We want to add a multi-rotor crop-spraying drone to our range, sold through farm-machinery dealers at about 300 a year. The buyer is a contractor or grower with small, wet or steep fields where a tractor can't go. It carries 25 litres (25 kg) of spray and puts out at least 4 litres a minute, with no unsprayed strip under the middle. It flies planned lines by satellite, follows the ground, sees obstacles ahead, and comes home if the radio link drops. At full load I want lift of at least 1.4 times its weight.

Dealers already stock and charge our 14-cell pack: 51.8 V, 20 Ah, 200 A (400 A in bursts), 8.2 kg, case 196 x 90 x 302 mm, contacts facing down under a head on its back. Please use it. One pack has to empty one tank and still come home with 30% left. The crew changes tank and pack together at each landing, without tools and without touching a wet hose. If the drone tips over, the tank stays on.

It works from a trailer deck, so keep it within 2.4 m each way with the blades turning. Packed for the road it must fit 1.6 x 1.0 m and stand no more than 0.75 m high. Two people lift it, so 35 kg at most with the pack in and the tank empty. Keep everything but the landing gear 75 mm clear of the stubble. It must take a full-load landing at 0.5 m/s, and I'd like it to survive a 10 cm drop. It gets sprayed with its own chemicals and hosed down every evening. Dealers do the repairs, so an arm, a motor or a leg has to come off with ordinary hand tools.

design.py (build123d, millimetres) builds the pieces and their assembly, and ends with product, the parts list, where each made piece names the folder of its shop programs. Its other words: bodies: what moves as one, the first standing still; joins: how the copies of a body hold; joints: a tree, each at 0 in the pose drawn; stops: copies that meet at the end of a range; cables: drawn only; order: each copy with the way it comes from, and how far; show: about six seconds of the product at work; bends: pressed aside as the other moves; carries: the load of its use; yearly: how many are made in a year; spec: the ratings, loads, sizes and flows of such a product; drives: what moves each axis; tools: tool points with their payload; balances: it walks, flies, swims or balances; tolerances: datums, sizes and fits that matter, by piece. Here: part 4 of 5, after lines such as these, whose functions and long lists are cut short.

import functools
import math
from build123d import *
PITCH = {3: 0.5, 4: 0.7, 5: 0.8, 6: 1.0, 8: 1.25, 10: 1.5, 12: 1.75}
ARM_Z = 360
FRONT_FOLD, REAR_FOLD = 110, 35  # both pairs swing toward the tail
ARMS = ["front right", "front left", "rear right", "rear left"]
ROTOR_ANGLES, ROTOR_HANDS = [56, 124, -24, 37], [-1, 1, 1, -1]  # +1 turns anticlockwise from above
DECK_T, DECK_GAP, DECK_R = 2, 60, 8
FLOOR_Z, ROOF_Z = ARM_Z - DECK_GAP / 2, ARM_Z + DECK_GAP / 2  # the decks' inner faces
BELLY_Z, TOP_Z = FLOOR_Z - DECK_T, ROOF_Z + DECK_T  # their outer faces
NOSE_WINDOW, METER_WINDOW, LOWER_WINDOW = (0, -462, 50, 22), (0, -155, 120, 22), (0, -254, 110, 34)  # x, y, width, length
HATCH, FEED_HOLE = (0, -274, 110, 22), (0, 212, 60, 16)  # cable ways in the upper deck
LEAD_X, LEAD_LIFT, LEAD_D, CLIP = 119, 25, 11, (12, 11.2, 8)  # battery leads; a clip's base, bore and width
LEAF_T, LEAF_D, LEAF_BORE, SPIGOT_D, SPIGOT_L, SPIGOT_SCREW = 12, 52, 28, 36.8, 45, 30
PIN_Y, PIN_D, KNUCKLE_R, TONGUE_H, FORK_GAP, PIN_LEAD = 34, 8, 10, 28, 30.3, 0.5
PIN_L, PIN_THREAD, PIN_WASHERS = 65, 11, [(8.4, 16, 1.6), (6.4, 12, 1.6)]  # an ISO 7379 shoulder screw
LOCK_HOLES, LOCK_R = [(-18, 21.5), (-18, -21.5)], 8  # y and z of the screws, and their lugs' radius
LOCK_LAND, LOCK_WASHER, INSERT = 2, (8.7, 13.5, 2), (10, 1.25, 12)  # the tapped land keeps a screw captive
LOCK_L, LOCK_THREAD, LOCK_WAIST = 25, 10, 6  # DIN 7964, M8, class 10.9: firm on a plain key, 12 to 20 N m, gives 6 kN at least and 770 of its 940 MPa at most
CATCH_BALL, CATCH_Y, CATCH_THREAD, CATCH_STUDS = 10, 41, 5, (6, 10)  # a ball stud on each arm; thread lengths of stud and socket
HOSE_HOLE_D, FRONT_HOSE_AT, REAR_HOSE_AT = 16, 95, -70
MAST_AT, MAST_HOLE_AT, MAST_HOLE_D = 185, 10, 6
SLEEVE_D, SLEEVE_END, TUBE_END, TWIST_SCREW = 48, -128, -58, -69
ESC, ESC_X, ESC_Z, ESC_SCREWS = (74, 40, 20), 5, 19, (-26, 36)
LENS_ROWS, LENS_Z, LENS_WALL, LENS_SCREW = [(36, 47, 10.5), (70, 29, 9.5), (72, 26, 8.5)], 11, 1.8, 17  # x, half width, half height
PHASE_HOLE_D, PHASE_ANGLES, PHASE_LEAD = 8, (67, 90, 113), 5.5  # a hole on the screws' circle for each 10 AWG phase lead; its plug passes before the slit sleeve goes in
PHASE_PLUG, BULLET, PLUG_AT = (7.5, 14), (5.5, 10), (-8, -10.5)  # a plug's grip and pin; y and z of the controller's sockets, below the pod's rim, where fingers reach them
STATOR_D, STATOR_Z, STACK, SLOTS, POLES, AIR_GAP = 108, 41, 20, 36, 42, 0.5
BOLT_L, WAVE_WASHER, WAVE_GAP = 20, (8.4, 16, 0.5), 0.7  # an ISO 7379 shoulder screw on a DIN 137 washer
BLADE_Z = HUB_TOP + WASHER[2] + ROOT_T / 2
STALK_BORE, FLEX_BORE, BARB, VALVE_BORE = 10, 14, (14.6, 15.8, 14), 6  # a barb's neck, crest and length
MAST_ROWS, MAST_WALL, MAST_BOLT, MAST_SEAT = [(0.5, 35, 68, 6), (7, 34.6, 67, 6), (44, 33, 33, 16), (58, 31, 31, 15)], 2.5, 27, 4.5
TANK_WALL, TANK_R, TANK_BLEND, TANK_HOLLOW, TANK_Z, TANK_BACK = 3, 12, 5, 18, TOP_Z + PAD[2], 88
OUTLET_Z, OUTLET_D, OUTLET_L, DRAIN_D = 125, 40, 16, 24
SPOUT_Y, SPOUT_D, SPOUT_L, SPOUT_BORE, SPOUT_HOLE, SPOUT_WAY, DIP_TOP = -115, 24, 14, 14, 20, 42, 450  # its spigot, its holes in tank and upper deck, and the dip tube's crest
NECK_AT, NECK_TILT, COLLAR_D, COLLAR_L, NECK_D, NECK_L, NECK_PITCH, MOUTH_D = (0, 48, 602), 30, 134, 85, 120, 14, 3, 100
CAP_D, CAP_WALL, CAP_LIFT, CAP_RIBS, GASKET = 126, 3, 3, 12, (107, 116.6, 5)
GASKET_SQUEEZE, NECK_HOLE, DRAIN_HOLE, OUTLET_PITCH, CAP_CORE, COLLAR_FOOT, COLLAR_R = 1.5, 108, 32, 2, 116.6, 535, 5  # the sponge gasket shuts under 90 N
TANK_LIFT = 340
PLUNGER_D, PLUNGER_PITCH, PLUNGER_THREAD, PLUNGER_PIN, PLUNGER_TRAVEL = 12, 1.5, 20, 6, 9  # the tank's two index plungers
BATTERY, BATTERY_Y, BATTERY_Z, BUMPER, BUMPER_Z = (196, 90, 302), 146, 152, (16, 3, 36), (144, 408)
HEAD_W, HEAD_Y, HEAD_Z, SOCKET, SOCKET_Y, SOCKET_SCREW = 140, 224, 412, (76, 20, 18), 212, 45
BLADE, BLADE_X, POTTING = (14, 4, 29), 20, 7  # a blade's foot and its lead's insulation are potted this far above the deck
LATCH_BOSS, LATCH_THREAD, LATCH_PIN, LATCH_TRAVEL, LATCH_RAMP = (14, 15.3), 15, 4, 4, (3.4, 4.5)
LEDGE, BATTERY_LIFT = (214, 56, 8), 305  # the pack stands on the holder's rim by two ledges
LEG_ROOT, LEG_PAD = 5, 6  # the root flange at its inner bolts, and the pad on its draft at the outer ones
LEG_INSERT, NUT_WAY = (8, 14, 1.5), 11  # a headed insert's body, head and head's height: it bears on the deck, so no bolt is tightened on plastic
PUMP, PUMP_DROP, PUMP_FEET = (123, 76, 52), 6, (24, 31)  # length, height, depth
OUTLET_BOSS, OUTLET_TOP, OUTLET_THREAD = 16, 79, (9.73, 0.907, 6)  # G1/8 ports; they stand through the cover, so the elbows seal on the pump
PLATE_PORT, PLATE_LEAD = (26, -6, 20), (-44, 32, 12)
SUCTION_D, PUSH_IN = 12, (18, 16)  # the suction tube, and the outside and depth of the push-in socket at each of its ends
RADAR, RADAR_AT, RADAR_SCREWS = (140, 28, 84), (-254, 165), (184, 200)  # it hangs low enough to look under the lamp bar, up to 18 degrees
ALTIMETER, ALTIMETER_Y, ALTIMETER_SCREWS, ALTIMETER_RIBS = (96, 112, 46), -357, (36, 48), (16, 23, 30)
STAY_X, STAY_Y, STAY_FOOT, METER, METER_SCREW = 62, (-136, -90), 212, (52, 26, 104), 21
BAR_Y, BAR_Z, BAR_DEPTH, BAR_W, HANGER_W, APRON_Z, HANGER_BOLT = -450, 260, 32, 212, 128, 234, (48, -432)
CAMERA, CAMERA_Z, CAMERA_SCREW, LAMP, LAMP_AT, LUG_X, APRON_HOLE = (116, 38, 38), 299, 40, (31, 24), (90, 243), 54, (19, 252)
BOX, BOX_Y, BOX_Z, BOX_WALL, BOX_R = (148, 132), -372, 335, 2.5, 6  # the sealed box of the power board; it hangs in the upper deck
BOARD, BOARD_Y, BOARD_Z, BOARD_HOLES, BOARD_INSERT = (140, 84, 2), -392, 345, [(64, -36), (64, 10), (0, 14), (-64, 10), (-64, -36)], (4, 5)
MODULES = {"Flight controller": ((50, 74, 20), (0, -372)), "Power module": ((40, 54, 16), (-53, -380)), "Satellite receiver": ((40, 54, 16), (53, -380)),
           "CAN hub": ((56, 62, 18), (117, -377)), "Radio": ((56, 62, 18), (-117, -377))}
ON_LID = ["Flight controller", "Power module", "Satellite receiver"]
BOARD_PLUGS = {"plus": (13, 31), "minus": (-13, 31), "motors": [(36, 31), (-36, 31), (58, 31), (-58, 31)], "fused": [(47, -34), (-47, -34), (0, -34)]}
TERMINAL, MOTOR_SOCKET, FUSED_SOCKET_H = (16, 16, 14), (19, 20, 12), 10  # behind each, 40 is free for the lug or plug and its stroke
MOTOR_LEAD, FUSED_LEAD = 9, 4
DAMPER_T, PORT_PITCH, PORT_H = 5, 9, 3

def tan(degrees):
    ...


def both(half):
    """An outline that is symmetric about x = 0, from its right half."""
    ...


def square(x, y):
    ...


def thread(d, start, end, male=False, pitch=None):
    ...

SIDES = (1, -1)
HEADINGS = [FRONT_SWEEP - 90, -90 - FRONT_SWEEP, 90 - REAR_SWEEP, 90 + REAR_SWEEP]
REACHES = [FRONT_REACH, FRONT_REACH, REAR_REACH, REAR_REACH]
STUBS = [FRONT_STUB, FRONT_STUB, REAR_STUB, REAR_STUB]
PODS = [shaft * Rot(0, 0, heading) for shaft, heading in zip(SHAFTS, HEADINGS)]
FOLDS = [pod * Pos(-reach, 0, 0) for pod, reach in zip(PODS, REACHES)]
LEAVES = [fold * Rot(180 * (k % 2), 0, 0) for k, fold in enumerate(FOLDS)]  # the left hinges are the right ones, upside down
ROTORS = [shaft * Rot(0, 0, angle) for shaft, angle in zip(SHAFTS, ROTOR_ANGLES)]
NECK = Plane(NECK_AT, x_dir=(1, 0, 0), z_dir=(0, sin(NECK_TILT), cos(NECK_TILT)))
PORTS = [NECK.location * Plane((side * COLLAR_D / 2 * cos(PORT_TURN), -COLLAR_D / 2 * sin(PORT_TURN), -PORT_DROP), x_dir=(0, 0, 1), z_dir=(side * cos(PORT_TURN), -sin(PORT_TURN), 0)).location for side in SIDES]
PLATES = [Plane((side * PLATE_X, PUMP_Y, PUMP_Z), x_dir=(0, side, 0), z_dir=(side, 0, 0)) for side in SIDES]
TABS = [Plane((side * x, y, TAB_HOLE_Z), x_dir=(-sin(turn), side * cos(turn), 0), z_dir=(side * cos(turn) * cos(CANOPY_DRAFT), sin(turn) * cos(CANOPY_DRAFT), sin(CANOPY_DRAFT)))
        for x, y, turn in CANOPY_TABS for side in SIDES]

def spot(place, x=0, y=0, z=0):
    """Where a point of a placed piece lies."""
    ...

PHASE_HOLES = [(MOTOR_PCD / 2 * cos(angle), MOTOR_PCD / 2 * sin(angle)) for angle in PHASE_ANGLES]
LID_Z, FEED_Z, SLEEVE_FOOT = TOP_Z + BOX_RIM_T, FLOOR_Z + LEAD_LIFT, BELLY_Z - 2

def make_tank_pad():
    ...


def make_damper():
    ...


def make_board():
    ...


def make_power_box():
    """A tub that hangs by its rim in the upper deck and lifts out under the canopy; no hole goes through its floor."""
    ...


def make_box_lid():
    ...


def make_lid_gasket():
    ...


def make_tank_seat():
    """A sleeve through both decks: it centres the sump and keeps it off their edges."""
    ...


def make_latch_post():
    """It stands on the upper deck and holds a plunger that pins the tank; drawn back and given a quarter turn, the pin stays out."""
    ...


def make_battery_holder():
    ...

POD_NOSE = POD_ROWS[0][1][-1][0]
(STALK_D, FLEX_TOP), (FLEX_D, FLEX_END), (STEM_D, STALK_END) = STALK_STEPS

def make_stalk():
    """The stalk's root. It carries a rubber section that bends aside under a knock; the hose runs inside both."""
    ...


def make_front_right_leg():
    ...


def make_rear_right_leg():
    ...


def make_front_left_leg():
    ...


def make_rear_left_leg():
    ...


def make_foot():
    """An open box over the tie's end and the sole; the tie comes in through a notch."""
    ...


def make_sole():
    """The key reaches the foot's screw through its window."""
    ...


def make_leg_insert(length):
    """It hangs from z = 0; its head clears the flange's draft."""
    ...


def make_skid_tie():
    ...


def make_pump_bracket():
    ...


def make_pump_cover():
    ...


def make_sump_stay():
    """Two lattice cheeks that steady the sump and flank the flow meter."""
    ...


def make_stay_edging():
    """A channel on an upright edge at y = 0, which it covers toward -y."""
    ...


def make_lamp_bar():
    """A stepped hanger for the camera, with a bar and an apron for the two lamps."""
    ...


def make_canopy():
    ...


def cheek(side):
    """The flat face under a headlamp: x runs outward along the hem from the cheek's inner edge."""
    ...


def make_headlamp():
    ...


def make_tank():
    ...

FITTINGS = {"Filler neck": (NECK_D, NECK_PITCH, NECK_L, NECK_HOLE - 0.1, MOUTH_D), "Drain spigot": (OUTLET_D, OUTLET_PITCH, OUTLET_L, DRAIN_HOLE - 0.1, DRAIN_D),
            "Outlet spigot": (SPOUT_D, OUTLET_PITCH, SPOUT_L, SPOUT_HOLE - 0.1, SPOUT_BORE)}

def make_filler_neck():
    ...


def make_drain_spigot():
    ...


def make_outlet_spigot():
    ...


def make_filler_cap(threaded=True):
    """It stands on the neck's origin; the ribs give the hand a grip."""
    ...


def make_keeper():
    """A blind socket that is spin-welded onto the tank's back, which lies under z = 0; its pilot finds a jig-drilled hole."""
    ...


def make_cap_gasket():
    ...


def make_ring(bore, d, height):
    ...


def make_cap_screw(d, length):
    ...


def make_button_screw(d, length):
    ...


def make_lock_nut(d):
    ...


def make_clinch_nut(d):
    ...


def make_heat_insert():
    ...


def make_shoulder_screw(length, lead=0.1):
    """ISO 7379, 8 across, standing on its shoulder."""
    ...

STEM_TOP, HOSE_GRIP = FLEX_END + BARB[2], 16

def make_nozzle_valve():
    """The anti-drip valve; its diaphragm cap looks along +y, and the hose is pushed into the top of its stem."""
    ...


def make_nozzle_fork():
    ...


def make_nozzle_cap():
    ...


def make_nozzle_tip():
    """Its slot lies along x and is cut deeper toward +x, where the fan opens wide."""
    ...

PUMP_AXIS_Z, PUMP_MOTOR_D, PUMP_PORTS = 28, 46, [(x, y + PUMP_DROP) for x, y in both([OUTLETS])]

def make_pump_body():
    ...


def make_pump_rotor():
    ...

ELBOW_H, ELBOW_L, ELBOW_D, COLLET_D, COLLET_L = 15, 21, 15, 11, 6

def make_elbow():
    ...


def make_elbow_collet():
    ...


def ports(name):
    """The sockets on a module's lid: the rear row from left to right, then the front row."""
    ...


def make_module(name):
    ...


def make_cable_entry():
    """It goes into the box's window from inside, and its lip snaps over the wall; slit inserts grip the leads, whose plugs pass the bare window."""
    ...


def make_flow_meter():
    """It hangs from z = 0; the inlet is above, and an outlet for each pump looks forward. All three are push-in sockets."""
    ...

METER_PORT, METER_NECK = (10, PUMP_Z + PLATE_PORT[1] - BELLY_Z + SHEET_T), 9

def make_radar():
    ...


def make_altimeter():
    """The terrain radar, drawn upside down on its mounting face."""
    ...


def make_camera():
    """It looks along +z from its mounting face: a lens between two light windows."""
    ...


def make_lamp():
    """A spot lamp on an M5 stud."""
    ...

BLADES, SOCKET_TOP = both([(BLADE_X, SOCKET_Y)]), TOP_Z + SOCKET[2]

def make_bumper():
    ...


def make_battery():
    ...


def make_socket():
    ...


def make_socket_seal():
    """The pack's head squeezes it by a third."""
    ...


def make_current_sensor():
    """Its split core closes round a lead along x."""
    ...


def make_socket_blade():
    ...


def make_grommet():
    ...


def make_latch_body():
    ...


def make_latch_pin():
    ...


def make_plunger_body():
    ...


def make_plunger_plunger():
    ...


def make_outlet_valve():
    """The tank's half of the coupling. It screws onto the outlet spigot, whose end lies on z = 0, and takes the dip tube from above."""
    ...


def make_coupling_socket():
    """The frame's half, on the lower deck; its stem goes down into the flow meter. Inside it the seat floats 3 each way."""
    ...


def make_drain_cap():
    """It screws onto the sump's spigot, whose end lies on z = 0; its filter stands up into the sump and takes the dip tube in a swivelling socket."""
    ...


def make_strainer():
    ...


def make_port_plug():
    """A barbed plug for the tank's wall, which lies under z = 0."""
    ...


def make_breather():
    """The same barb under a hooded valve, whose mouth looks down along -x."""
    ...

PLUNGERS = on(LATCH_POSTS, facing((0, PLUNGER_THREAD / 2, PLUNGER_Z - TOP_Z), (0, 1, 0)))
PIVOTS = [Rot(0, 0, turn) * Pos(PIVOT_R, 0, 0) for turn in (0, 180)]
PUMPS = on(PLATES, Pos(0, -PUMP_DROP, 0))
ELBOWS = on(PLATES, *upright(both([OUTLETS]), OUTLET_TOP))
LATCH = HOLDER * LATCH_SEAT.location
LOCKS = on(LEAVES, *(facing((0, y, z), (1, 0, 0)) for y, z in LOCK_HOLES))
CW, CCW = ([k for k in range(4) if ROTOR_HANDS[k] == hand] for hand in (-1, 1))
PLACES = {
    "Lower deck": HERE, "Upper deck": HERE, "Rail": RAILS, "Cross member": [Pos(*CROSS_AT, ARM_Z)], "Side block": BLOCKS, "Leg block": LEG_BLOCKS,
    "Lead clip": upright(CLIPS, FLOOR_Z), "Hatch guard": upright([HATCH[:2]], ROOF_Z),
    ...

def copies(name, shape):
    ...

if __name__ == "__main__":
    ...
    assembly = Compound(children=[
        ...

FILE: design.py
        *copies("Blade bolt", make_shoulder_screw(BOLT_L)),  # Blade bolt
        *copies("Stalk", make_stalk()),  # Stalk
        *copies("Stalk screw", make_button_screw(4, 12)),  # Stalk screw
        *copies("Stalk sleeve", make_ring(FLEX_BORE, FLEX_D, FLEX_TOP - FLEX_END)),  # Stalk sleeve
        *copies("Nozzle valve", make_nozzle_valve()),  # Nozzle valve
        *copies("Nozzle fork", make_nozzle_fork()),  # Nozzle fork
        *copies("Nozzle cap", make_nozzle_cap()),  # Nozzle cap
        *copies("Nozzle tip", make_nozzle_tip()),  # Nozzle tip
        *copies("Front right leg", make_front_right_leg()),  # Front right leg
        *copies("Front left leg", make_front_left_leg()),  # Front left leg
        *copies("Rear right leg", make_rear_right_leg()),  # Rear right leg
        *copies("Rear left leg", make_rear_left_leg()),  # Rear left leg
        *copies("Leg bolt", make_cap_screw(5, 75)),  # Leg bolt
        *copies("Leg insert", make_leg_insert(LEG_ROOT)),  # Leg insert
        *copies("Long leg insert", make_leg_insert(LEG_PAD)),  # Long leg insert
        *copies("Foot", make_foot()),  # Foot

        *copies("Sole", make_sole()),  # Sole
        *copies("Skid tie", make_skid_tie()),  # Skid tie
        *copies("Foot screw", make_cap_screw(5, 20)),  # Foot screw
        *copies("Foot nut", make_lock_nut(5)),  # Foot nut
        *copies("Pump bracket", make_pump_bracket()),  # Pump bracket
        *copies("Grommet", make_grommet()),  # Grommet
        *copies("Bracket screw", make_cap_screw(4, 12)),  # Bracket screw
        *copies("Bracket nut", make_lock_nut(4)),  # Bracket nut
        *copies("Pump body", make_pump_body()),  # Pump body
        *copies("Pump rotor", make_pump_rotor()),  # Pump rotor
        *copies("Pump screw", make_cap_screw(4, 12)),  # Pump screw
        *copies("Pump nut", make_lock_nut(4)),  # Pump nut
        *copies("Pump cover", make_pump_cover()),  # Pump cover
        *copies("Pump cover screw", make_button_screw(3, 8)),  # Pump cover screw
        *copies("Pump cover nut", make_clinch_nut(3)),  # Pump cover nut
        *copies("Outlet elbow", make_elbow()),  # Outlet elbow
        *copies("Elbow collet", make_elbow_collet()),  # Elbow collet
        *copies("Sump stay", make_sump_stay()),  # Sump stay
        *copies("Stay edging", make_stay_edging()),  # Stay edging
        *copies("Flow meter", make_flow_meter()),  # Flow meter
        *copies("Coupling socket", make_coupling_socket()),  # Coupling socket
        *copies("Meter screw", make_cap_screw(4, 16)),  # Meter screw
        *copies("Obstacle radar", make_radar()),  # Obstacle radar
        *copies("Radar screw", make_button_screw(3, 8)),  # Radar screw
        *copies("Terrain radar", make_altimeter()),  # Terrain radar
        *copies("Terrain radar screw", make_button_screw(4, 8)),  # Terrain radar screw
        *copies("Lamp bar", make_lamp_bar()),  # Lamp bar
        *copies("Camera", make_camera()),  # Camera
        *copies("Camera screw", make_button_screw(4, 8)),  # Camera screw
        *copies("Lamp", make_lamp()),  # Lamp
        *copies("Lamp nut", make_lock_nut(5)),  # Lamp nut
        *copies("Power board", make_board()),  # Power board
        *copies("Board insert", make_heat_insert()),  # Board insert
        *copies("Board screw", make_button_screw(3, 6)),  # Board screw
        *copies("Power box", make_power_box()),  # Power box
        *copies("Cable entry", make_cable_entry()),  # Cable entry
        *copies("Lid gasket", make_lid_gasket()),  # Lid gasket
        *copies("Box lid", make_box_lid()),  # Box lid
        *copies("Lid screw", make_button_screw(4, 10)),  # Lid screw
        *copies("Damper", make_damper()),  # Damper
        *copies("Flight controller", make_module("Flight controller")),  # Flight controller
        *copies("Power module", make_module("Power module")),  # Power module
        *copies("CAN hub", make_module("CAN hub")),  # CAN hub
        *copies("Radio", make_module("Radio")),  # Radio
        *copies("Satellite receiver", make_module("Satellite receiver")),  # Satellite receiver
        *copies("Canopy", make_canopy()),  # Canopy
        *copies("Headlamp", make_headlamp()),  # Headlamp
        *copies("Canopy screw", make_button_screw(4, 8)),  # Canopy screw
        *copies("Canopy nut", make_clinch_nut(4)),  # Canopy nut
        *copies("Battery holder", make_battery_holder()),  # Battery holder
        *copies("Battery socket", make_socket()),  # Battery socket
        *copies("Socket blade", make_socket_blade()),  # Socket blade
        *copies("Socket seal", make_socket_seal()),  # Socket seal
        *copies("Current sensor", make_current_sensor()),  # Current sensor
        *copies("Holder screw", make_button_screw(4, 8)),  # Holder screw
        *copies("Holder nut", make_clinch_nut(4)),  # Holder nut
        *copies("Latch body", make_latch_body()),  # Latch body
        *copies("Latch pin", make_latch_pin()),  # Latch pin
        *copies("Latch post", make_latch_post()),  # Latch post
        *copies("Latch post screw", make_button_screw(4, 10)),  # Latch post screw
        *copies("Plunger body", make_plunger_body()),  # Plunger body
        *copies("Plunger pin", make_plunger_plunger()),  # Plunger pin
        *copies("Battery", make_battery()),  # Battery
        *copies("Battery bumper", make_bumper()),  # Battery bumper
        *copies("Tank pad", make_tank_pad()),  # Tank pad
        *copies("Tank seat", make_tank_seat()),  # Tank seat
        *copies("Tank", make_tank()),  # Tank
        *copies("Filler neck", make_filler_neck()),  # Filler neck
        *copies("Drain spigot", make_drain_spigot()),  # Drain spigot
        *copies("Outlet spigot", make_outlet_spigot()),  # Outlet spigot
        *copies("Keeper", make_keeper()),  # Keeper
        *copies("Filler cap", make_filler_cap()),  # Filler cap
        *copies("Cap gasket", make_cap_gasket()),  # Cap gasket
        *copies("Strainer", make_strainer()),  # Strainer
        *copies("Breather", make_breather()),  # Breather
        *copies("Port plug", make_port_plug()),  # Port plug
        *copies("Outlet valve", make_outlet_valve()),  # Outlet valve
        *copies("Drain cap", make_drain_cap()),  # Drain cap
    ])


# ---------------------------------------------------------------- the product

def every(*names):
    return [f"{name}-{n + 1}" for name in names for n in range(len(PLACES[name]))]


def share(k, *names, among=4):
    """The copies that belong to the k-th of the arms, or of the sides."""
    return [copy for name in names for count in [len(PLACES[name]) // among] for copy in every(name)[k * count:(k + 1) * count]]


def one(k, name):
    return f"{name}-{k + 1}"


def arm_tube(k):
    return one(k % 2, "Front arm" if k < 2 else "Rear arm")


def stub(k):
    return one(k % 2, "Front stub" if k < 2 else "Rear stub")


def blades(k):
    name, arms = ("Clockwise blade", CW) if k in CW else ("Anticlockwise blade", CCW)
    return share(arms.index(k), name, among=2)


def way(place, x=0, y=0, z=0):
    """A direction of a placed piece."""
    return [round(b - a, 4) for a, b in zip(spot(place), spot(place, x, y, z))]


def made(material, finish, *names, **more):
    return {name: {"folder": name.lower().replace(" ", "_"), "material": material, "finish": finish, **more} for name in names}


def standard(size, *names, finish="stainless steel"):
    return {name: {"bought": size, "finish": finish} for name in names}


def unit(name, material, finish, grams, *threads):
    return {"bought": name, "material": material, "finish": finish, "grams": grams, **({"threads": list(threads)} if threads else {})}


def tapped(points, d, z0, z1, pitch=None):
    return [thread(d, (x, y, z0), (x, y, z1), pitch=pitch) for x, y in points]


ALLOY, NYLON, BLACK, RED = "aluminium 6061-T6", "PA6-GF30", "#1c1c1e anodised", "#e8201c anodised"
BLACK_PLASTIC, GREY_PLASTIC, RED_PLASTIC, WHITE_PLASTIC = "#202022 plastic", "#3a3a3c plastic", "#e8201c plastic", "#f0f0f0 plastic"
MOTOR = "brushless outrunner motor kit 10820, 100 KV, 36 slots, 42 poles, 60.9 V, 6.5 N m rated, 12 N m peak"
PUMP_UNIT = "diaphragm pump with brushless motor and built-in driver 60.9 V 60 W, PWM speed input, bypass valve at 3.5 bar, 5 L/min, 12 mm push-in inlet, twin outlet, IP67"
NOZZLE_UNIT = "twin spray nozzle with 8 mm push-in stem, anti-drip valve, quarter-turn caps and off-centre 80-015 fan tips (60 + 20 degrees)"
ELBOW_UNIT, PLUNGER = "stainless push-in elbow for liquids, G1/8 male, 8 mm tube", "index plunger M8x1, pin 4, travel 4, no rest position"
TANK_PLUNGER = "index plunger M12x1.5, pin 6, travel 9, with rest position"
SOCKET_UNIT = "anti-spark blade socket 60.9 V 250 A, 450 A in a burst, with four data pins, potted leads and face seal, IP67 when mated"
COUPLING = "blind-mate dry-break coupling for liquids, 8 mm bore, FKM seals, 20 N to mate"
PACK = "lithium polymer battery pack 14S 51.8 V 20 Ah, 200 A, 400 A in a burst, in a hard case, with main switch, protection board, fuse and thermistor; it reports charge, current, cell voltages and temperature by CAN"

# Screws in tapped metal are set with medium thread locker, and through bolts have lock nuts
PIECES = {
    **made(ALLOY, BLACK, "Lower deck", "Upper deck", "Side cover", "Rail", "Cross member", "Side block", "Leg block", "Tube clamp", "Front stub", "Rear stub", "Front arm", "Rear arm", "Yoke", "Skid tie", "Box lid", "Latch post"),
    **made(ALLOY, BLACK, "Fixed leaf", threads=[thread(INSERT[0], (0, y, z), (-LEAF_T, y, z), pitch=INSERT[1]) for y, z in LOCK_HOLES]),
    **made(ALLOY, BLACK, "Moving leaf", "Hub"),
    **made("stainless steel 420", "stainless steel", "Shaft"),
    **made("aluminium A356", "#e8201c paint", "Pod"),  # the foundry heat-treats it to T6
    **made(ALLOY, RED, "Motor base", "Bell"),
    **made(NYLON, RED_PLASTIC, "Pod cover"),
    **made("PC", "#6b6660 plastic", "Pod lens"),
    **made("acetal (POM)", BLACK_PLASTIC, "Stalk"),
    **made(NYLON, BLACK_PLASTIC, "Antenna clamp", "Battery holder"),
    **made("PP", BLACK_PLASTIC, "Tank seat"),
    **made("PA6-GF30 V0", BLACK_PLASTIC, "Power box"),
    **made(NYLON, GREY_PLASTIC, "Front right leg", "Front left leg", "Rear right leg", "Rear left leg", "Foot"),
    **made("aluminium 5052-H32", BLACK, "Pump bracket", "Lamp bar"),
    **made("aluminium 5052-H32", "aluminium", "Sump stay"),
    **made("ASA", BLACK_PLASTIC, "Pump cover"),
    **made("ABS", "#f5201c paint", "Canopy"),
    **made("acrylic", "#b8706c plastic", "Headlamp"),
    **made("HDPE", WHITE_PLASTIC, "Tank", "Keeper"),
    **made("HDPE", WHITE_PLASTIC, "Filler neck", threads=[thread(NECK_D, (0, 0, NECK_L), (0, 0, 0), True, NECK_PITCH)]),
    **made("HDPE", WHITE_PLASTIC, "Drain spigot", threads=[thread(OUTLET_D, (0, 0, OUTLET_L), (0, 0, 0), True, OUTLET_PITCH)]),
    **made("HDPE", WHITE_PLASTIC, "Outlet spigot", threads=[thread(SPOUT_D, (0, 0, SPOUT_L), (0, 0, 0), True, OUTLET_PITCH)]),
    **made("PP", "#dcdcdc plastic", "Filler cap", threads=tapped([(0, 0)], NECK_D, CAP_LIFT, NECK_L, NECK_PITCH)),
    **made("rubber EPDM", "black rubber", "Tank pad", "Sole"),
    **made("foam", "black rubber", "Cap gasket", "Lid gasket"),  # closed-cell EPDM sponge
    **made("foam", "dark grey plastic", "Damper"),
    **made("FR4", "green", "Power board"),
    **standard("CLINCH M3", "Pump cover nut"),
    **standard("CLINCH M4", "Canopy nut", "Holder nut"),
    **standard("ISO10511 M4", "Clamp nut", "Antenna clamp nut", "Bracket nut", "Pump nut"),
    **standard("ISO7040 M5", "Frame nut", "Foot nut", "Lamp nut"),
    **standard("ISO7040 M6", "Pin nut"),
    **standard("ISO4762 M3x10", "Pod cover screw"),
    **standard("ISO4762 M3x25", "Controller screw"),
    **standard("ISO4762 M4x10", "Motor screw"),
    **standard("ISO4762 M4x12", "Bracket screw", "Pump screw"),
    **standard("ISO4762 M4x16", "Antenna screw", "Hub screw", "Meter screw"),
    **standard("ISO4762 M4x20", "Sleeve screw"),
    **standard("ISO4762 M4x70", "Clamp bolt"),
    **standard("ISO4762 M5x20", "Foot screw"),
    **standard("ISO4762 M5x75", "Frame bolt", "Leg bolt"),
    **standard("ISO7380 M3x16", "Lens screw"),
    **standard("ISO7380 M3x6", "Board screw"),
    **standard("ISO7380 M3x8", "Side cover screw", "Pump cover screw", "Radar screw"),
    **standard("ISO7380 M4x10", "Post screw", "Block screw", "Lid screw", "Latch post screw"),
    **standard("ISO7380 M4x12", "Stalk screw"),
    **standard("ISO7380 M4x6", "Stub screw", "Twist screw"),
    **standard("ISO7380 M4x8", "Terrain radar screw", "Camera screw", "Canopy screw", "Holder screw"),
    **standard("ISO7380 M5x12", "Shaft screw"),
    **standard("BEARING 6001", "Bearing outer ring", "Bearing inner ring", finish="steel"),
    **standard("DIN137 M8", "Wave washer"),
    **standard("ISO7089 M8", "Pin washer"),
    **standard("ISO7089 M6", "Nut washer"),
    **standard("ISO4035 M12x1", "Antenna nut"),
    "Post": unit("hexagon standoff M4 x 60, female-female, 7 across flats, aluminium", "aluminium", RED, 5, *tapped([(0, 0)], 4, 0, 12), *tapped([(0, 0)], 4, DECK_GAP, DECK_GAP - 12)),
    **standard("INSERT M3x5", "Board insert", finish="brass"),
    **{name: unit(f"headed press-in insert M5, knurled, 8 x {length}, head 14", "stainless steel", "stainless steel", 3, *tapped([(0, 0)], 5, 0, -length - LEG_INSERT[2]))
       for name, length in (("Leg insert", LEG_ROOT), ("Long leg insert", LEG_PAD))},
    "Ball stud": unit("ball stud, 10 mm ball, M5 x 6", "stainless steel", "blackened steel", 9, thread(CATCH_THREAD, (0, 0, 0), (0, 0, -CATCH_STUDS[0]), male=True)),
    "Ball socket": unit("rubber catch for a 10 mm ball, 150 N, bonded M5 x 10 stud", "rubber EPDM", "black rubber", 14, thread(CATCH_THREAD, (0, 0, 0), (0, 0, -CATCH_STUDS[1]), male=True)),
    "Preload spring": unit("wave spring washer for bearing 6001, 27.6 x 23 x 0.3, 40 N", "spring steel", "steel", 0.4),
    "Lock screw": unit("captive socket screw M8 x 25, DIN 7964, knurled head, class 10.9, zinc flake", "alloy steel 10.9", "zinc steel", 12, thread(8, (0, 0, LOCK_THREAD - LOCK_L), (0, 0, -LOCK_L), male=True)),
    "Lock washer": unit("wedge-locking washer pair M8, 8.7 x 13.5 x 2", "stainless steel", "stainless steel", 1.2),
    "Lock insert": unit("thin-wall thread insert M8, M10x1.25 outside, 12 long, self-locking", "stainless steel", "stainless steel", 2.7, *tapped([(0, 0)], 8, INSERT[2], 0), thread(INSERT[0], (0, 0, INSERT[2]), (0, 0, 0), True, INSERT[1])),
    "Bush": unit("flanged plain bush 8 x 10 x 10, flange 15, plastic", "filled pa6 with solid lubricant", "dark grey plastic", 0.55),
    "Blade bolt": unit("shoulder screw 8 x 20, M6, ISO 7379, 12.9", "alloy steel 12.9", "blackened steel", 15, thread(6, (0, 0, 0), (0, 0, -PIN_THREAD), male=True)),
    "Hinge pin": unit("shoulder screw 8 x 65, M6, ISO 7379, stainless A2", "stainless steel", "stainless steel", 33, thread(6, (0, 0, 0), (0, 0, -PIN_THREAD), male=True)),
    "Friction washer": unit("PTFE washer 8.2 x 20 x 1", "PTFE", BLACK_PLASTIC, 0.6),
    "Bearing spacer": unit("spacer sleeve 12.2 x 16 x 20", "aluminium", "aluminium", 4.5),
    "Bell spacer": unit("spacer sleeve 12.2 x 16 x 9", "aluminium", "aluminium", 2),
    "Retainer": unit("thick washer 5.3 x 17 x 2", "stainless steel", "stainless steel", 3.2),
    "Stator": unit(MOTOR, "electrical steel and copper", "copper", 640),
    "Magnet ring": unit(MOTOR, "steel and neodymium", "steel", 205),
    "Speed controller": unit("potted brushless speed controller 14S 60.9 V, 80 A, 120 A peak, with three 5.5 mm bullet sockets", "aluminium", BLACK, 130),
    "Phase plug": unit("insulated bullet plug 5.5 mm, 120 A, on a 10 AWG lead", "brass", "black rubber", 2.5),
    "Pod lamp": unit("LED position lamp 5 V 1 W, potted, IP67", "aluminium", "#50e050 plastic", 2),
    "Clockwise blade": unit("folding propeller blade 33 x 15 inch, clockwise", "carbon-filled nylon", GREY_PLASTIC, 88),
    "Anticlockwise blade": unit("folding propeller blade 33 x 15 inch, anticlockwise", "carbon-filled nylon", GREY_PLASTIC, 88),
    "Stalk sleeve": unit("rubber tube 14 x 24, 42 long", "rubber EPDM", "black rubber", 14),
    "Nozzle valve": unit(NOZZLE_UNIT, "acetal", BLACK_PLASTIC, 45),
    "Nozzle fork": unit(NOZZLE_UNIT, "acetal", BLACK_PLASTIC, 22),
    "Nozzle cap": unit(NOZZLE_UNIT, "acetal", RED_PLASTIC, 8),
    "Nozzle tip": unit(NOZZLE_UNIT, "acetal", "#7cc820 plastic", 1),
    "RTK antenna": unit("helical RTK satellite antenna, M12x1 stud", "ASA", BLACK_PLASTIC, 26, thread(12, (0, 0, 0), (0, 0, -10), True, 1)),
    "Whip antenna": unit("whip antenna 2.4 GHz, M12x1 stud", "TPU", BLACK_PLASTIC, 16, thread(12, (0, 0, 0), (0, 0, -10), True, 1)),
    "Pump body": unit(PUMP_UNIT, "glass-filled PP", BLACK_PLASTIC, 300, *tapped(PUMP_PORTS, OUTLET_THREAD[0], OUTLET_TOP, OUTLET_TOP - OUTLET_THREAD[2] - 2, OUTLET_THREAD[1])),
    "Pump rotor": unit(PUMP_UNIT, "steel", "steel", 88),
    "Outlet elbow": unit(ELBOW_UNIT, "stainless steel and PBT", BLACK_PLASTIC, 13, thread(OUTLET_THREAD[0], (0, 0, 0), (0, 0, -OUTLET_THREAD[2]), True, OUTLET_THREAD[1])),
    "Elbow collet": unit(ELBOW_UNIT, "acetal", RED_PLASTIC, 1),
    "Flow meter": unit("turbine flow meter 5 V, pulse output, 10 L/min, with twin outlet and 12 mm push-in sockets, IP67", "acetal", BLACK_PLASTIC, 85, *tapped(both([(METER_SCREW, 0)]), 4, 0, -11)),
    "Obstacle radar": unit("obstacle radar 12 V 3 W, IP67", "ASA", "#6a6c70 plastic", 190, *(thread(3, (side * RADAR[0] / 2, 0, z - RADAR_AT[1]), (side * (RADAR[0] / 2 - 8), 0, z - RADAR_AT[1])) for side in SIDES for z in RADAR_SCREWS)),
    "Terrain radar": unit("terrain radar 12 V 3 W, IP67", "ASA", BLACK_PLASTIC, 180, *tapped(square(*ALTIMETER_SCREWS), 4, 0, 8)),
    "Camera": unit("forward camera 12 V 2 W, IP67", "ASA", GREY_PLASTIC, 90, *tapped(both([(CAMERA_SCREW, 0)]), 4, 0, 8)),
    "Lamp": unit("LED spot lamp 12 V 3 W, M5 stud, IP67", "aluminium", "#3a3a3c paint", 24, thread(5, (0, 0, 0), (0, 0, -10), male=True)),
    "Flight controller": unit("flight controller 5 V 3 W, with gyroscopes, accelerometers and barometer, IP67", "aluminium", "#55585c paint", 90),
    "Power module": unit("power module 60.9 V to 12 V 3 A and 5 V 3 A, potted, IP67", "aluminium", BLACK, 45),
    "CAN hub": unit("CAN hub 12 V, 12 ports, two with PWM output and one with 5 V supply and pulse input, IP67", "ABS", BLACK_PLASTIC, 55),
    "Radio": unit("radio and video link 12 V 6 W, finned case, IP67", "aluminium", BLACK, 95),
    "Satellite receiver": unit("dual-antenna RTK receiver 5 V 2 W, IP67", "aluminium", BLACK, 50),
    "Battery": unit(PACK, "lithium cells in aluminium", "#b4b4b6 paint", 8120),
    "Battery bumper": unit(PACK, "nylon", BLACK_PLASTIC, 10),
    "Battery socket": unit(SOCKET_UNIT, "PBT-GF30 V0", BLACK_PLASTIC, 50),
    "Socket blade": unit(SOCKET_UNIT, "copper", "gold", 18),
    "Socket seal": unit(SOCKET_UNIT, "foam", "black rubber", 0.8),
    "Current sensor": unit("split-core Hall current sensor 500 A, 12 V, CAN, potted, IP67", "PBT", BLACK_PLASTIC, 30),
    "Phase bush": unit("slit flanged cable sleeve for an 8 mm hole", "silicone", "black rubber", 0.4),
    "Grommet": unit("grommet for a 12 mm hole in 2 mm sheet", "rubber EPDM", "black rubber", 0.6),
    "Hose grommet": unit("thin grommet for a 16 mm hole in 1.5 mm tube", "rubber EPDM", "black rubber", 0.3),
    "Antenna grommet": unit("thin grommet for a 6 mm hole in 1.5 mm tube", "rubber EPDM", "black rubber", 0.2),
    "Hatch guard": unit("rubber edging for 2 mm sheet, 254 long", "rubber EPDM", "black rubber", 3),
    "Stay edging": unit("rubber edging for 2 mm sheet, 100 long", "rubber EPDM", "black rubber", 3),
    "Cable entry": unit("split cable entry grommet with a sealing lip, IP67, for a 2.5 mm wall, with inserts for two 11 mm, four 9 mm and three 4 mm leads", "rubber EPDM", "black rubber", 25),
    "Lead clip": unit("self-adhesive stand-off cable clip, 11 mm", "PA6", BLACK_PLASTIC, 1.2),
    "Latch body": unit(PLUNGER, "stainless steel", "stainless steel", 7, thread(8, (0, 0, 0), (0, 0, -LATCH_THREAD), True, 1)),
    "Latch pin": unit(PLUNGER, "stainless steel", RED_PLASTIC, 6),
    "Plunger body": unit(TANK_PLUNGER, "zinc steel", "zinc steel", 16, thread(PLUNGER_D, (0, 0, -1), (0, 0, -PLUNGER_THREAD), True, PLUNGER_PITCH)),
    "Plunger pin": unit(TANK_PLUNGER, "steel pin, blackened, with a pa6 knob", "black", 16),
    "Outlet valve": unit(f"{COUPLING}: self-closing plug with seal, M24x2, 12 mm push-in inlet", "PP", "#b4b4b6 plastic", 16, *tapped([(0, 0)], SPOUT_D, 0, SPOUT_L - 1, OUTLET_PITCH)),
    "Coupling socket": unit(f"{COUPLING}: self-closing flanged socket, floating 3 mm, 12 mm stem", "PP", BLACK_PLASTIC, 24),
    "Drain cap": unit("tank drain cap M40x2 with seal, suction filter and swivelling 12 mm push-in socket", "PP", "#b4b4b6 plastic", 26, *tapped([(0, 0)], OUTLET_D, 0, 15, OUTLET_PITCH)),
    "Strainer": unit("filler strainer basket 98", "PP", WHITE_PLASTIC, 18),
    "Breather": unit("hooded breather valve, 8 mm hole", "rubber EPDM", "black rubber", 9),
    "Port plug": unit("blanking plug, 8 mm hole", "rubber EPDM", "black rubber", 1.5),
}

ON_ARM = ["Moving leaf", "Bush", "Ball stud", "Pod", "Sleeve screw", "Twist screw", "Pod cover", "Pod cover screw", "Pod lens", "Pod lamp", "Lens screw", "Speed controller", "Controller screw",
          "Motor base", "Motor screw", "Phase bush", "Phase plug", "Stator", "Bearing outer ring", "Preload spring", "Stalk", "Stalk screw", "Stalk sleeve", "Nozzle valve", "Nozzle fork", "Nozzle cap", "Nozzle tip"]
ON_MAST = ["Antenna grommet", "Antenna clamp", "Antenna screw", "Antenna clamp nut", "RTK antenna", "Whip antenna", "Antenna nut"]
ON_ROTOR = ["Bell", "Magnet ring", "Shaft", "Bearing inner ring", "Bearing spacer", "Bell spacer", "Retainer", "Shaft screw", "Hub", "Hub screw", "Friction washer", "Yoke", "Wave washer", "Blade bolt"]
UP, DOWN, AFT, FORE = [0, 0, 1], [0, 0, -1], [0, 1, 0], [0, -1, 0]
PUMP_NAMES, TANK_LATCHES = ["right pump", "left pump"], ["right tank latch", "left tank latch"]
SHORT_INSERTS, LONG_INSERTS = every("Leg insert"), every("Long leg insert")
LEGS = {"Front right leg": LONG_INSERTS[:1] + SHORT_INSERTS[:2], "Rear right leg": LONG_INSERTS[1:4] + SHORT_INSERTS[2:3],
        "Rear left leg": LONG_INSERTS[4:7] + SHORT_INSERTS[3:4], "Front left leg": LONG_INSERTS[7:] + SHORT_INSERTS[4:]}
UNLOCKED = 360 * 48
BLADE_FOLD, BLADE_STOWED = (128, 140), 85

BODIES = {"frame": ["Lower deck-1"], "tank": ["Tank-1", "Filler neck-1", "Drain spigot-1", "Outlet spigot-1", "Strainer-1", "Outlet valve-1", "Drain cap-1", "Breather-1", "Port plug-1", *every("Keeper")], "cap": ["Filler cap-1", "Cap gasket-1"],
          "battery": every("Battery", "Battery bumper"), "latch": ["Latch pin-1"], **{name: [pin] for name, pin in zip(TANK_LATCHES, every("Plunger pin"))}}
JOINS = [*([nut, "Upper deck-1", "press"] for nut in every("Canopy nut", "Holder nut")), *([nut, "Pump bracket-1", "press"] for nut in every("Pump cover nut")),
         *([copy, "Upper deck-1", "glue"] for copy in every("Tank pad", "CAN hub", "Radio")), *([copy, "Box lid-1", "glue"] for copy in every("Damper", *ON_LID[1:])),
         *([clip, "Lower deck-1", "glue"] for clip in every("Lead clip", "Current sensor")), ["Hatch guard-1", "Upper deck-1", "snap"],
         ["Flight controller-1", "Damper-1", "glue"], ["Cable entry-1", "Power box-1", "snap"], *([insert, "Power box-1", "press"] for insert in every("Board insert")),
         *([insert, one(0, name), "press"] for name, inserts in LEGS.items() for insert in inserts), *([sole, one(k % 2, "Skid tie"), "glue"] for k, sole in enumerate(every("Sole"))),
         *([edging, "Sump stay-1", "glue"] for edging in every("Stay edging")),
         *([lens, "Canopy-1", "glue"] for lens in every("Headlamp")), *([plug, "Tank-1", "snap"] for plug in every("Breather", "Port plug")), ["Cap gasket-1", "Filler cap-1", "press"], ["Strainer-1", "Filler neck-1", "rests"],
         *([ring, "Tank-1", "weld"] for ring in every(*FITTINGS, "Keeper")),
         *([bumper, "Battery-1", "glue"] for bumper in every("Battery bumper")), *([*pair, "press"] for pair in zip(every("Elbow collet"), every("Outlet elbow")))]
UNLATCHED = dict.fromkeys(TANK_LATCHES, PLUNGER_TRAVEL)
JOINTS = [*({"name": name, "type": "slide", "on": "frame", "moves": name, "at": list(spot(PLUNGERS[k])), "axis": AFT, "range": [0, PLUNGER_TRAVEL], "holds_by": [one(k, "Plunger body"), one(k, "Plunger pin")]}
            for k, name in enumerate(TANK_LATCHES)),
          {"name": "tank", "type": "slide", "on": "frame", "moves": "tank", "at": [0, 0, TANK_Z], "axis": UP, "range": [0, TANK_LIFT], "comes_out": True, "after": UNLATCHED, "holds_by": ["Plunger pin-1", "Keeper-1"]},
          {"name": "cap", "type": "screw", "on": "tank", "moves": "cap", "at": list(NECK_AT), "axis": list(NECK.z_dir), "pitch": NECK_PITCH, "range": [0, 360 * 4], "comes_out": True,
           "holds_by": ["Cap gasket-1", "Filler neck-1"]},
          {"name": "latch", "type": "slide", "on": "frame", "moves": "latch", "at": list(spot(LATCH)), "axis": AFT, "range": [0, LATCH_TRAVEL], "holds_by": ["Latch body-1", "Latch pin-1"]},
          {"name": "battery", "type": "slide", "on": "frame", "moves": "battery", "at": [0, BATTERY_Y, HEAD_Z], "axis": UP, "range": [0, BATTERY_LIFT], "comes_out": True,
           "after": {**UNLATCHED, "tank": TANK_LIFT, "latch": LATCH_TRAVEL}, "holds_by": ["Latch pin-1", "Battery-1"]}]
DRIVES, STOPS = [], []


def locks(k):
    return [f"{ARMS[k]} lock {n + 1}" for n in range(len(LOCK_HOLES))]


def stowed(k):
    """The hub across its arm, both blades laid back along it, and the locks undone."""
    name = ARMS[k]
    return {f"{name} rotor": (HEADINGS[k] + 90 - ROTOR_ANGLES[k]) % 360, f"{name} blade 1": BLADE_STOWED, f"{name} blade 2": -BLADE_STOWED, **dict.fromkeys(locks(k), UNLOCKED)}


def folded(k):
    return {f"{ARMS[k]} fold": FRONT_FOLD if k < 2 else REAR_FOLD}


for k, name in enumerate(ARMS):
    arm, rotor = f"{name} arm", f"{name} rotor"
    BODIES[arm] = [arm_tube(k), *share(k, *ON_ARM), *(share(k - 2, *ON_MAST, among=2) if k > 1 else share(k, "Hose grommet"))]
    BODIES[rotor] = share(k, *ON_ROTOR)
    JOINS += [[one(k, "Fixed leaf"), stub(k), "glue"], [one(k, "Moving leaf"), arm_tube(k), "glue"], [one(k, "Pod"), arm_tube(k), "clamp"], [one(k, "Stator"), one(k, "Motor base"), "glue"],
              [one(k, "Magnet ring"), one(k, "Bell"), "glue"], [one(k, "Shaft"), one(k, "Bell"), "press"], [one(k, "Pod lamp"), one(k, "Pod"), "glue"], *([bush, one(k, "Pod"), "press"] for bush in share(k, "Phase bush")),
              [one(k, "Stalk sleeve"), one(k, "Stalk"), "press"], [one(k, "Stalk sleeve"), one(k, "Nozzle valve"), "press"], [one(k, "Hose grommet"), stub(k) if k > 1 else arm_tube(k), "snap"],
              *([grommet, arm_tube(k), "snap"] for grommet in (share(k - 2, "Antenna grommet", among=2) if k > 1 else [])),
              *([bush, one(k, "Moving leaf"), "press"] for bush in share(k, "Bush")), *([plug, one(k, "Speed controller"), "press"] for plug in share(k, "Phase plug")),
              [share(k, "Bearing outer ring")[0], one(k, "Motor base"), "press"], *([race, one(k, "Shaft"), "press"] for race in share(k, "Bearing inner ring")),
              *([half, arm_tube(k), "clamp"] for half in (share(k - 2, "Antenna clamp", among=2) if k > 1 else []))]
    first = {**stowed(k + 2), **folded(k + 2)} if k < 2 else {}
    for n, lock in enumerate(locks(k), 2 * k):
        BODIES[lock] = [one(n, "Lock screw"), one(n, "Lock washer")]
        JOINTS.append({"name": lock, "type": "screw", "on": "frame", "moves": lock, "at": list(spot(LOCKS[n])), "axis": way(LEAVES[k], 1), "pitch": PITCH[8], "range": [0, UNLOCKED], "comes_out": True})
    JOINTS += [{"name": f"{name} fold", "type": "hinge", "on": "frame", "moves": arm, "at": list(spot(LEAVES[k], 0, PIN_Y)), "axis": way(LEAVES[k], z=1), "range": [0, *folded(k).values()],
                "after": {**first, **stowed(k)}, "holds_by": [one(2 * k, "Lock washer"), one(k, "Moving leaf")]},
               {"name": rotor, "type": "hinge", "on": arm, "moves": rotor, "at": list(spot(ROTORS[k], z=STATOR_Z)), "axis": UP}]
    STOPS += [{"joint": f"{name} fold", "at": at, "between": [one(k, piece) for piece in pair]} for at, pair in zip((0, *folded(k).values()), (("Moving leaf", "Fixed leaf"), ("Ball stud", "Ball socket")))]
    DRIVES.append({"joint": rotor, "by": [one(k, "Stator"), one(k, "Magnet ring")], "rated": 6.5, "peak": 12, "speed": 4000 * 6, "brake": False})
    for n, blade in enumerate(blades(k)):
        BODIES[f"{name} blade {n + 1}"] = [blade]
        JOINTS.append({"name": f"{name} blade {n + 1}", "type": "hinge", "on": rotor, "moves": f"{name} blade {n + 1}", "at": list(spot(ROTORS[k] * PIVOTS[n], z=BLADE_Z)), "axis": UP,
                       "range": sorted(ROTOR_HANDS[k] * side * angle for side, angle in zip((-1, 1), BLADE_FOLD)), "holds_by": [share(k, "Friction washer")[2 * n + 1], blade]})
for k, name in enumerate(PUMP_NAMES):
    BODIES[name] = [one(k, "Pump rotor")]
    JOINTS.append({"name": name, "type": "hinge", "on": "frame", "moves": name, "at": list(spot(PUMPS[k], z=PUMP_AXIS_Z)), "axis": way(PUMPS[k], 1)})
    DRIVES.append({"joint": name, "by": [one(k, "Pump body"), one(k, "Pump rotor")], "rated": 0.19, "peak": 0.4, "speed": 3000 * 6, "brake": False})


def put(copies, side=None, travel=40):
    copies = [copies] if isinstance(copies, str) else copies
    return {"put": copies, "from": list(side), "travel": travel} if side else {"put": copies}


def built(name, steps, side, travel):
    return [{"group": name, "steps": steps}, put(f"@{name}", side, travel)]


def arm_steps(k):
    """Motor, pod and stalk are built on the bench, and go onto the tube; then the arm is pinned to the frame."""
    name, out, left, pin_side, lock_side = ARMS[k], way(PODS[k], 1), way(PODS[k], y=-1), way(LEAVES[k], y=1), way(LEAVES[k], y=-1)
    mine = lambda *names: share(k, *names)
    (outer_low, outer_high), (inner_low, inner_high) = mine("Bearing outer ring"), mine("Bearing inner ring")
    bell = [put(mine("Bell")), put(mine("Magnet ring"), DOWN), put(mine("Shaft"), UP, 70), put(mine("Bell spacer"), DOWN, 60), put([outer_high, inner_high], DOWN, 50),
            put(mine("Bearing spacer"), DOWN)]
    motor = [put(mine("Motor base")), put([outer_low, inner_low], DOWN, 20), put(mine("Preload spring"), UP, 20), put(mine("Stator"), UP),
             *built(f"{name} bell", bell, UP, 60), put(mine("Retainer"), DOWN, 15), put(mine("Shaft screw"), DOWN, 20)]
    belly = [put(mine("Stalk")), put(mine("Pod cover"), UP, 20), put(mine("Stalk screw"), UP, 50)]
    pod = [put(mine("Pod")), *built(f"{name} motor", motor, UP, 20), put(mine("Motor screw", "Phase bush"), DOWN), put(mine("Speed controller"), DOWN), put(mine("Controller screw"), DOWN),
           put(mine("Phase plug"), way(PODS[k], y=1), 60), put(mine("Pod lamp"), out, 10), put(mine("Pod lens"), out), put(mine("Lens screw"), out, 25), *built(f"{name} belly", belly, DOWN, 40), put(mine("Pod cover screw"), DOWN, 135),
           put(mine("Stalk sleeve"), DOWN, 20), put(mine("Nozzle valve", "Nozzle fork", "Nozzle cap", "Nozzle tip"), DOWN, 20)]
    leaf = [put(mine("Moving leaf")), put(mine("Bush")[0], UP, 30), put(mine("Bush")[1], DOWN, 30), put(arm_tube(k), out, 60), put(mine("Ball stud"), pin_side, 15),
            *built(f"{name} pod", pod, out, 90), put(mine("Twist screw"), DOWN, 15), put(mine("Sleeve screw"), left, 30)]
    if k < 2:
        leaf.append(put(mine("Hose grommet"), pin_side, 10))
    else:
        leaf += [put(grommet, side, 10) for grommet, side in zip(share(k - 2, "Antenna grommet", among=2), (pin_side, lock_side))]
        halves = zip((2 * k - 4, 2 * k - 3), ("RTK antenna", "Whip antenna"), (UP, DOWN), (DOWN, UP))
        for n, antenna, side, other in halves:
            half = [put(one(n, "Antenna clamp")), put(one(k - 2, antenna), side, 20), put(one(n, "Antenna nut"), other, 60), put(one(n, "Antenna clamp nut"), side, 40)]
            leaf += built(f"{name} {antenna}", half, side, 40)
        leaf += [put(one(2 * k - 4, "Antenna screw"), UP, 50), put(one(2 * k - 3, "Antenna screw"), DOWN, 50)]
    return [*built(f"{name} arm", leaf, out, 60), put(mine("Hinge pin"), UP, 85), put(mine("Pin washer"), DOWN, 15), put(mine("Nut washer"), DOWN, 15), put(mine("Pin nut"), DOWN, 15),
            put(mine("Lock washer"), out, 10), put(mine("Lock screw"), out, 30)]

def propeller_steps(k):
    washers = share(k, "Friction washer")
    return [put(share(k, "Hub"), UP, 15), put(share(k, "Hub screw"), UP, 25), put(washers[::2], UP, 10), put(blades(k), UP, 20), put(washers[1::2], UP, 10), put(share(k, "Yoke"), UP, 10),
            put(share(k, "Wave washer"), UP, 10), put(share(k, "Blade bolt"), UP)]


def stub_steps(k):
    steps = [put(one(k, "Fixed leaf")), put(share(k, "Lock insert"), way(FOLDS[k], 1), 15), put(stub(k), way(FOLDS[k], -1), 60),
             *([put(one(k - 2, "Stub screw"), way(LEAVES[k], y=1), 15), put(one(k, "Hose grommet"), way(LEAVES[k], y=-1), 15)] if k > 1 else [])]
    return [put(share(k, "Tube clamp")[1], DOWN, 80), *built(f"{ARMS[k]} stub", steps, DOWN, 80), put(share(k, "Tube clamp")[0], DOWN, 50)]


def leg_steps(name):
    """The inserts go into the leg on the bench: in from its open side, and up into the flange."""
    inserts = [{"put": [insert], "path": [[0, 0, -LEG_PAD - 0.3], [-60 if "right" in name else 60, 0, 0]]} for insert in LEGS[name]]
    return built(name.lower(), [put(every(name)), *inserts], DOWN, 20)


def sideways(name, travel, inward=False):
    """The copies of each side in turn, from outside or from the middle."""
    return [put(share(k, name, among=2), [-side if inward else side, 0, 0], travel) for k, side in enumerate(SIDES)]


BRACKET_STEPS = [put("Pump bracket-1"), *sideways("Pump cover nut", 10, True), *sideways("Grommet", 10), put("Obstacle radar-1", DOWN), *sideways("Radar screw", 15)]
PUMP_STEPS = [*(put([one(k, "Pump body"), one(k, "Pump rotor")], [side, 0, 0], 30) for k, side in enumerate(SIDES)), *sideways("Pump screw", 70), *sideways("Pump nut", 15, True),
              *sideways("Pump cover", 90), *sideways("Pump cover screw", 15), *(put(share(n, "Outlet elbow", "Elbow collet"), [SIDES[n // 2], 0, 0], 15) for n in range(4))]
BAR_STEPS = [put("Lamp bar-1"), put("Camera-1", FORE), put(every("Camera screw"), AFT, 35), put(every("Lamp"), FORE, 20), put(every("Lamp nut"), AFT, 20)]
ROOF_STEPS = [put("Upper deck-1"), put("Hatch guard-1", UP, 10), put(every("Holder nut"), DOWN, 10), put(every("Latch post"), UP, 10), put(every("Latch post screw"), DOWN, 15),
              *(put(nut, way(seat.location, z=-1), 10) for nut, seat in zip(every("Canopy nut"), TABS))]
TANK_STEPS = [put("Tank-1"), put("Filler neck-1", NECK.z_dir, 30), put(every("Drain spigot", "Outlet spigot"), DOWN, 15), put(every("Keeper"), AFT, 15),
              put(every("Outlet valve", "Drain cap"), DOWN, 50), put("Strainer-1", NECK.z_dir, 70),
              *(put(plug, way(seat, z=1), 15) for plug, seat in zip(every("Port plug", "Breather"), PORTS)),
              *built("cap", [put("Filler cap-1"), put("Cap gasket-1", -NECK.z_dir, 30)], NECK.z_dir, 30)]
FLOOR_STEPS = [put("Lower deck-1"), put(every("Post"), UP, 10), put(every("Post screw")[:4], DOWN, 15), put("Terrain radar-1", DOWN), put(every("Terrain radar screw"), UP, 15),
               *built("pump bracket", BRACKET_STEPS, DOWN, 30), *built("lamp bar", BAR_STEPS, DOWN, 80), put(every("Bracket screw"), UP, 20), put(every("Bracket nut"), DOWN, 12),
               put("Sump stay-1", DOWN, 20), put(every("Stay edging"), AFT, 10), put("Flow meter-1", DOWN, 130), put("Coupling socket-1", UP, 25), put(every("Meter screw"), UP, 50),
               put(every("Lead clip", "Current sensor"), UP, 35)]
BOX_STEPS = [put("Power box-1"), put(every("Board insert"), UP, 10), put("Power board-1", UP, 60), put(every("Board screw"), UP, 60), put("Lid gasket-1", UP, 10)]
LID_STEPS = [put("Box lid-1"), put(every("Damper", *ON_LID[1:]), UP), put("Flight controller-1", UP)]
# The frame is built on the upper deck, which lies on its back: its bolts stand as pilots for rails, blocks, clamps and the lower deck.
# The clamps stay slack until the hinge pins have placed the fixed leaves.
ORDER = [*ROOF_STEPS, put(every("Frame bolt", "Clamp bolt"), UP, 85), put(every("Rail", "Cross member", "Side block", "Leg block"), DOWN, 80), put(every("Block screw"), UP, 15),
         *(step for k in range(4) for step in stub_steps(k)), *built("lower deck", FLOOR_STEPS, DOWN, 80), put(every("Frame nut"), DOWN, 15), put(every("Post screw")[4:], UP, 15),
         *sideways("Side cover", 20), *sideways("Side cover screw", 15), *(put(socket, [SIDES[k % 2], 0, 0], 15) for k, socket in enumerate(every("Ball socket"))),
         *(step for k in range(4) for step in arm_steps(k)), put(every("Clamp nut"), DOWN, 10),
         *(step for name in LEGS for step in leg_steps(name)), put(every("Leg bolt"), UP, 85),
         put(every("Foot"), DOWN, 20), put(every("Skid tie"), DOWN, 20), *(put(share(k, "Foot nut"), [-SIDES[k % 2], 0, 0], 40) for k in range(4)), put(every("Foot screw"), DOWN, 30), put(every("Sole"), DOWN, 20),
         *PUMP_STEPS, *built("power box", BOX_STEPS, UP, 70), {"put": ["Cable entry-1"], "path": [[0, -10, 0], [0, 0, 60]]}, *built("box lid", LID_STEPS, UP, 20), put(every("Lid screw"), UP, 15),
         put(every("Tank pad", "CAN hub", "Radio"), UP), put(every("Tank seat", "Battery holder"), UP, 80), put(every("Battery socket", "Socket blade", "Socket seal"), UP, 50), put(every("Holder screw"), UP, 50),
         put(every("Latch body", "Latch pin"), AFT, 30), *(put(share(k, "Plunger body", "Plunger pin", among=2), AFT, 30) for k in range(2)),
         *built("canopy", [put("Canopy-1"), *(put(lens, side * cheek(side).z_dir, 10) for lens, side in zip(every("Headlamp"), SIDES))], UP, 220),
         *(put(screw, seat.z_dir, 15) for screw, seat in zip(every("Canopy screw"), TABS)), *(step for k in range(4) for step in propeller_steps(k)),
         {**put(every("Battery", "Battery bumper"), UP, BATTERY_LIFT), "aside": {"Latch pin-1": [0, LATCH_TRAVEL, 0]}},
         {"group": "tank", "steps": TANK_STEPS}, {**put("@tank", UP, TANK_LIFT), "aside": {pin: [0, PLUNGER_TRAVEL, 0] for pin in every("Plunger pin")}}]

LEAD, HOSE, BEND = "black rubber", "#77787a plastic", 3.2
SIGNAL_Z, LOW_Z, HATCH_RUN = ROOF_Z - 10, FLOOR_Z + 9, 30  # signals run high between the decks, and the rear motors' leads low
ENTRY_Y = BOX_Y + BOX[1] / 2
ROUND_WELL, DATA_Z = [(LEAD_X, SOCKET_Y), (LEAD_X, -22), (73, -96)], FEED_Z + 13  # the way of the battery's leads; its data lead runs above them


def cable(d, finish, *runs):
    """A lead along straight runs (body, corners); it is bent on BEND diameters where there is room."""
    bodies, points = zip(*((body, Vector(at)) for body, corners in runs for at in corners))
    ways, lengths = zip(*(((b - a).normalized(), (b - a).length) for a, b in zip(points, points[1:])))
    wants = [0, *(BEND * d * tan(a.get_angle(b) / 2) for a, b in zip(ways, ways[1:])), 0]
    room = [min(1, (length - 0.5) / max(a + b, 0.1)) for length, a, b in zip(lengths, wants, wants[1:])]
    through = [(bodies[0], points[0], ways[0])]
    for k in range(1, len(ways)):
        reach = max(wants[k], d) * min(room[k - 1:k + 1])
        through += [(bodies[k], points[k] - ways[k - 1] * reach, ways[k - 1]), (bodies[k], points[k] + ways[k] * reach, ways[k])]
    through.append((bodies[-1], points[-1], ways[-1]))
    return {"d": d, "finish": finish, "through": [[body, [round(v, 2) for v in at], [round(v, 4) for v in heading]] for body, at, heading in through]}


def lead(d, *corners, finish=LEAD):
    return cable(d, finish, ("frame", corners))


def port(name, n, z):
    """Down from the height z into a module's socket."""
    x, y, top = spot(PLACES[name][0], *ports(name)[n], MODULES[name][0][2] + PORT_H)
    return [(x, y, z), (x, y, top)]


def hatch(x, y, name, n, z):
    """Forward under the upper deck, up through the hatch, and over to a socket."""
    return [(x, HATCH[1] + HATCH_RUN, SIGNAL_Z), (x, HATCH[1] + y, SIGNAL_Z), (x, HATCH[1] + y, z), *port(name, n, z)]


def plug(at, socket):
    """From a level socket or terminal, straight aft through its plug or lug and the cable entry."""
    return [(at[0], BOARD_Y + at[1] + socket[1] / 2, FEED_Z), (at[0], ENTRY_Y + 18, FEED_Z)]


def fused_plug(at):
    """From an upright socket, up through its plug, over the board and aft through the cable entry."""
    (x, y), top = (at[0], BOARD_Y + at[1]), FEED_Z + 26
    return [(x, y, BOARD_Z + BOARD[2] + FUSED_SOCKET_H), (x, y, top), (x, ENTRY_Y - 56, top), (x, ENTRY_Y - 22, FEED_Z), (x, ENTRY_Y + 10, FEED_Z)]


def arm_cables(k):
    """Each lead has a service loop between the decks, which gives what the fold takes and springs back: 100 mm for a front fold's 52, and 30 to 45 for a rear one's 14 to 25."""
    side, rear, arm, reach, start = SIDES[k % 2], k > 1, f"{ARMS[k]} arm", REACHES[k], -LEAF_T - STUBS[k]
    tube = lambda y, z, *xs: [spot(FOLDS[k], x, side * y, z) for x in xs]  # y points toward the pin
    deck = lambda *points: [(side * x, y, z) for x, y, z in points]
    pod = lambda *points: [spot(PODS[k], *at) for at in points]
    through = lambda y, z, inboard, outboard: (("frame", inboard + tube(y, z, -LEAF_T)), (arm, tube(y, z, LEAF_T) + outboard))
    esc, outlet, hand = reach + ESC_X - ESC[0] / 2, plug(BOARD_PLUGS["motors"][k], MOTOR_SOCKET), 1 if rear else -1
    to_hub = hatch(side * (8 + 8 * rear), 5, "CAN hub", k, 436 + 4 * k)[::-1]
    if rear:
        feed = through(3, -4, outlet + deck((20, -236, LOW_Z), (54, -188, LOW_Z)) + tube(3, -4, start - 14), tube(3, -4, 230) + tube(6, 6, esc))
        signal = through(4, 7, to_hub + deck((8, -150, SIGNAL_Z)) + tube(4, 7, start - 22), tube(4, 7, 230) + tube(-7, 6, esc))
    else:
        loop = deck((26, -256, FEED_Z), (26, -170, ARM_Z), (76, -170, ARM_Z))
        feed = through(6, -2.5, outlet + loop + tube(6, -2.5, start - 16), tube(6, -2.5, 34) + tube(-3, -4, 76, 130) + tube(-6, 6, esc))
        signal = through(6, 4.5, to_hub + deck((8, -176, SIGNAL_Z - 7), (56, -176, SIGNAL_Z - 7)) + tube(6, 4.5, start - 20), tube(6, 4.5, 34) + tube(-5, 7, 70, 130) + tube(7, 6, esc))
    cables = [cable(MOTOR_LEAD, LEAD, *feed), cable(4, LEAD, *signal),
              *(cable(PHASE_LEAD, LEAD, (arm, pod((x, PLUG_AT[0] + PHASE_PLUG[1], PLUG_AT[1]), (x, y + 5, PLUG_AT[1]), (x, y, ESC_Z), (x, y, STATOR_Z)))) for x, y in PHASE_HOLES),
              cable(2.5, LEAD, (arm, pod((ESC_X + ESC[0] / 2, 0, LENS_Z), (POD_NOSE - 1, 0, LENS_Z))))]
    elbow, hole = ELBOWS[2 * (k % 2) + (rear == (side < 0))], REAR_HOSE_AT if rear else FRONT_HOSE_AT
    rise = [spot(elbow, 0, y, ELBOW_H) for y in (ELBOW_L - COLLET_L, ELBOW_L + (96 if rear else 24))]
    enter = tube(-hand * 52, -14, hole - 20) + tube(-hand * 5, 5, hole + 8)
    down = pod((TUBE_END - 20, 0, -6), (-30, 0, -14), (0, 0, -22), (0, 0, STEM_TOP - HOSE_GRIP))
    runs = through(-5, 5, rise + enter, tube(-5, 5, 230) + down) if rear else [("frame", rise), (arm, enter + tube(5, 5, 130) + down)]
    cables.append(cable(8, HOSE, *runs))
    for up, y, z, x, module, n in [(1, 10, 2, 24, "Satellite receiver", k - 2), (-1, -8, -5, 32, "Radio", k - 2)] * rear:
        inboard = hatch(side * x, -4, module, n, 436 + 3 * up + 6 * k - 12)[::-1] + deck((x - 8, -160 + 6 * up, SIGNAL_Z + 4 * up)) + tube(y, z, start - 18)
        port_x, stud = MAST_AT + MAST_HOLE_AT, (MAST_ROWS[-1][0] - 10) * up
        outboard = tube(y, z, 120) + tube(9 * up, 0, 160, port_x) + tube(29 * up, 0, port_x) + tube(21 * up, 19 * up, port_x) + tube(0, 34 * up, MAST_AT) + tube(0, stud, MAST_AT)
        cables.append(cable(2.5, LEAD, *through(y, z, inboard, outboard)))
    return cables


def side_cables(k):
    side, stud, fused = SIDES[k], plug(BOARD_PLUGS[("plus", "minus")[k]], TERMINAL), fused_plug(BOARD_PLUGS["fused"][k])
    battery = [(*BLADES[k], TOP_Z + POTTING), (*BLADES[k], FEED_Z), *((side * x, y, FEED_Z) for x, y in ROUND_WELL), (stud[0][0], -156, FEED_Z), stud[0]]

    def to_pump(shift, z):
        x, y = PLATE_LEAD[0] + shift, PLATE_LEAD[1]
        run = [spot(PLATES[k].location, x, *at) for at in ((y, -30), (y, PUMP_AXIS_Z), (PUMP_MOTOR_D / 2 - PUMP_DROP, PUMP_AXIS_Z))]
        return [(*run[0][:2], z), *run]

    inlet = spot(PLATES[k].location, *PLATE_PORT[:2], -2)
    front = BAR_Y - BAR_DEPTH - 8
    lamp = [(side * (LAMP_AT[0] - LAMP[0] / 2 + 1), front, LAMP_AT[1]), (side * 62, front, LAMP_AT[1]), (side * 64, front, BELLY_Z - 5.5), (side * 14, NOSE_WINDOW[1], BELLY_Z - 5.5)]
    return [lead(LEAD_D, *battery, finish=("red rubber", LEAD)[k]),
            lead(FUSED_LEAD, *fused, (fused[-1][0], HATCH[1], FEED_Z + 12), *to_pump(-1.7, FEED_Z + 12)),
            lead(3, *hatch(side * 42, 5, "CAN hub", 4 + k, 432 + 20 * k)[:0:-1], *to_pump(2.2, SIGNAL_Z)),
            lead(SUCTION_D, (side * METER_PORT[0], SPOUT_Y - METER[1] / 2 - METER_NECK + PUSH_IN[1], inlet[2]), (side * METER_PORT[0], *inlet[1:]), inlet, finish=HOSE),
            lead(3, *lamp, (*lamp[-1][:2], 430 + 4 * k), *port("Power module", 6 + k, 430 + 4 * k))]
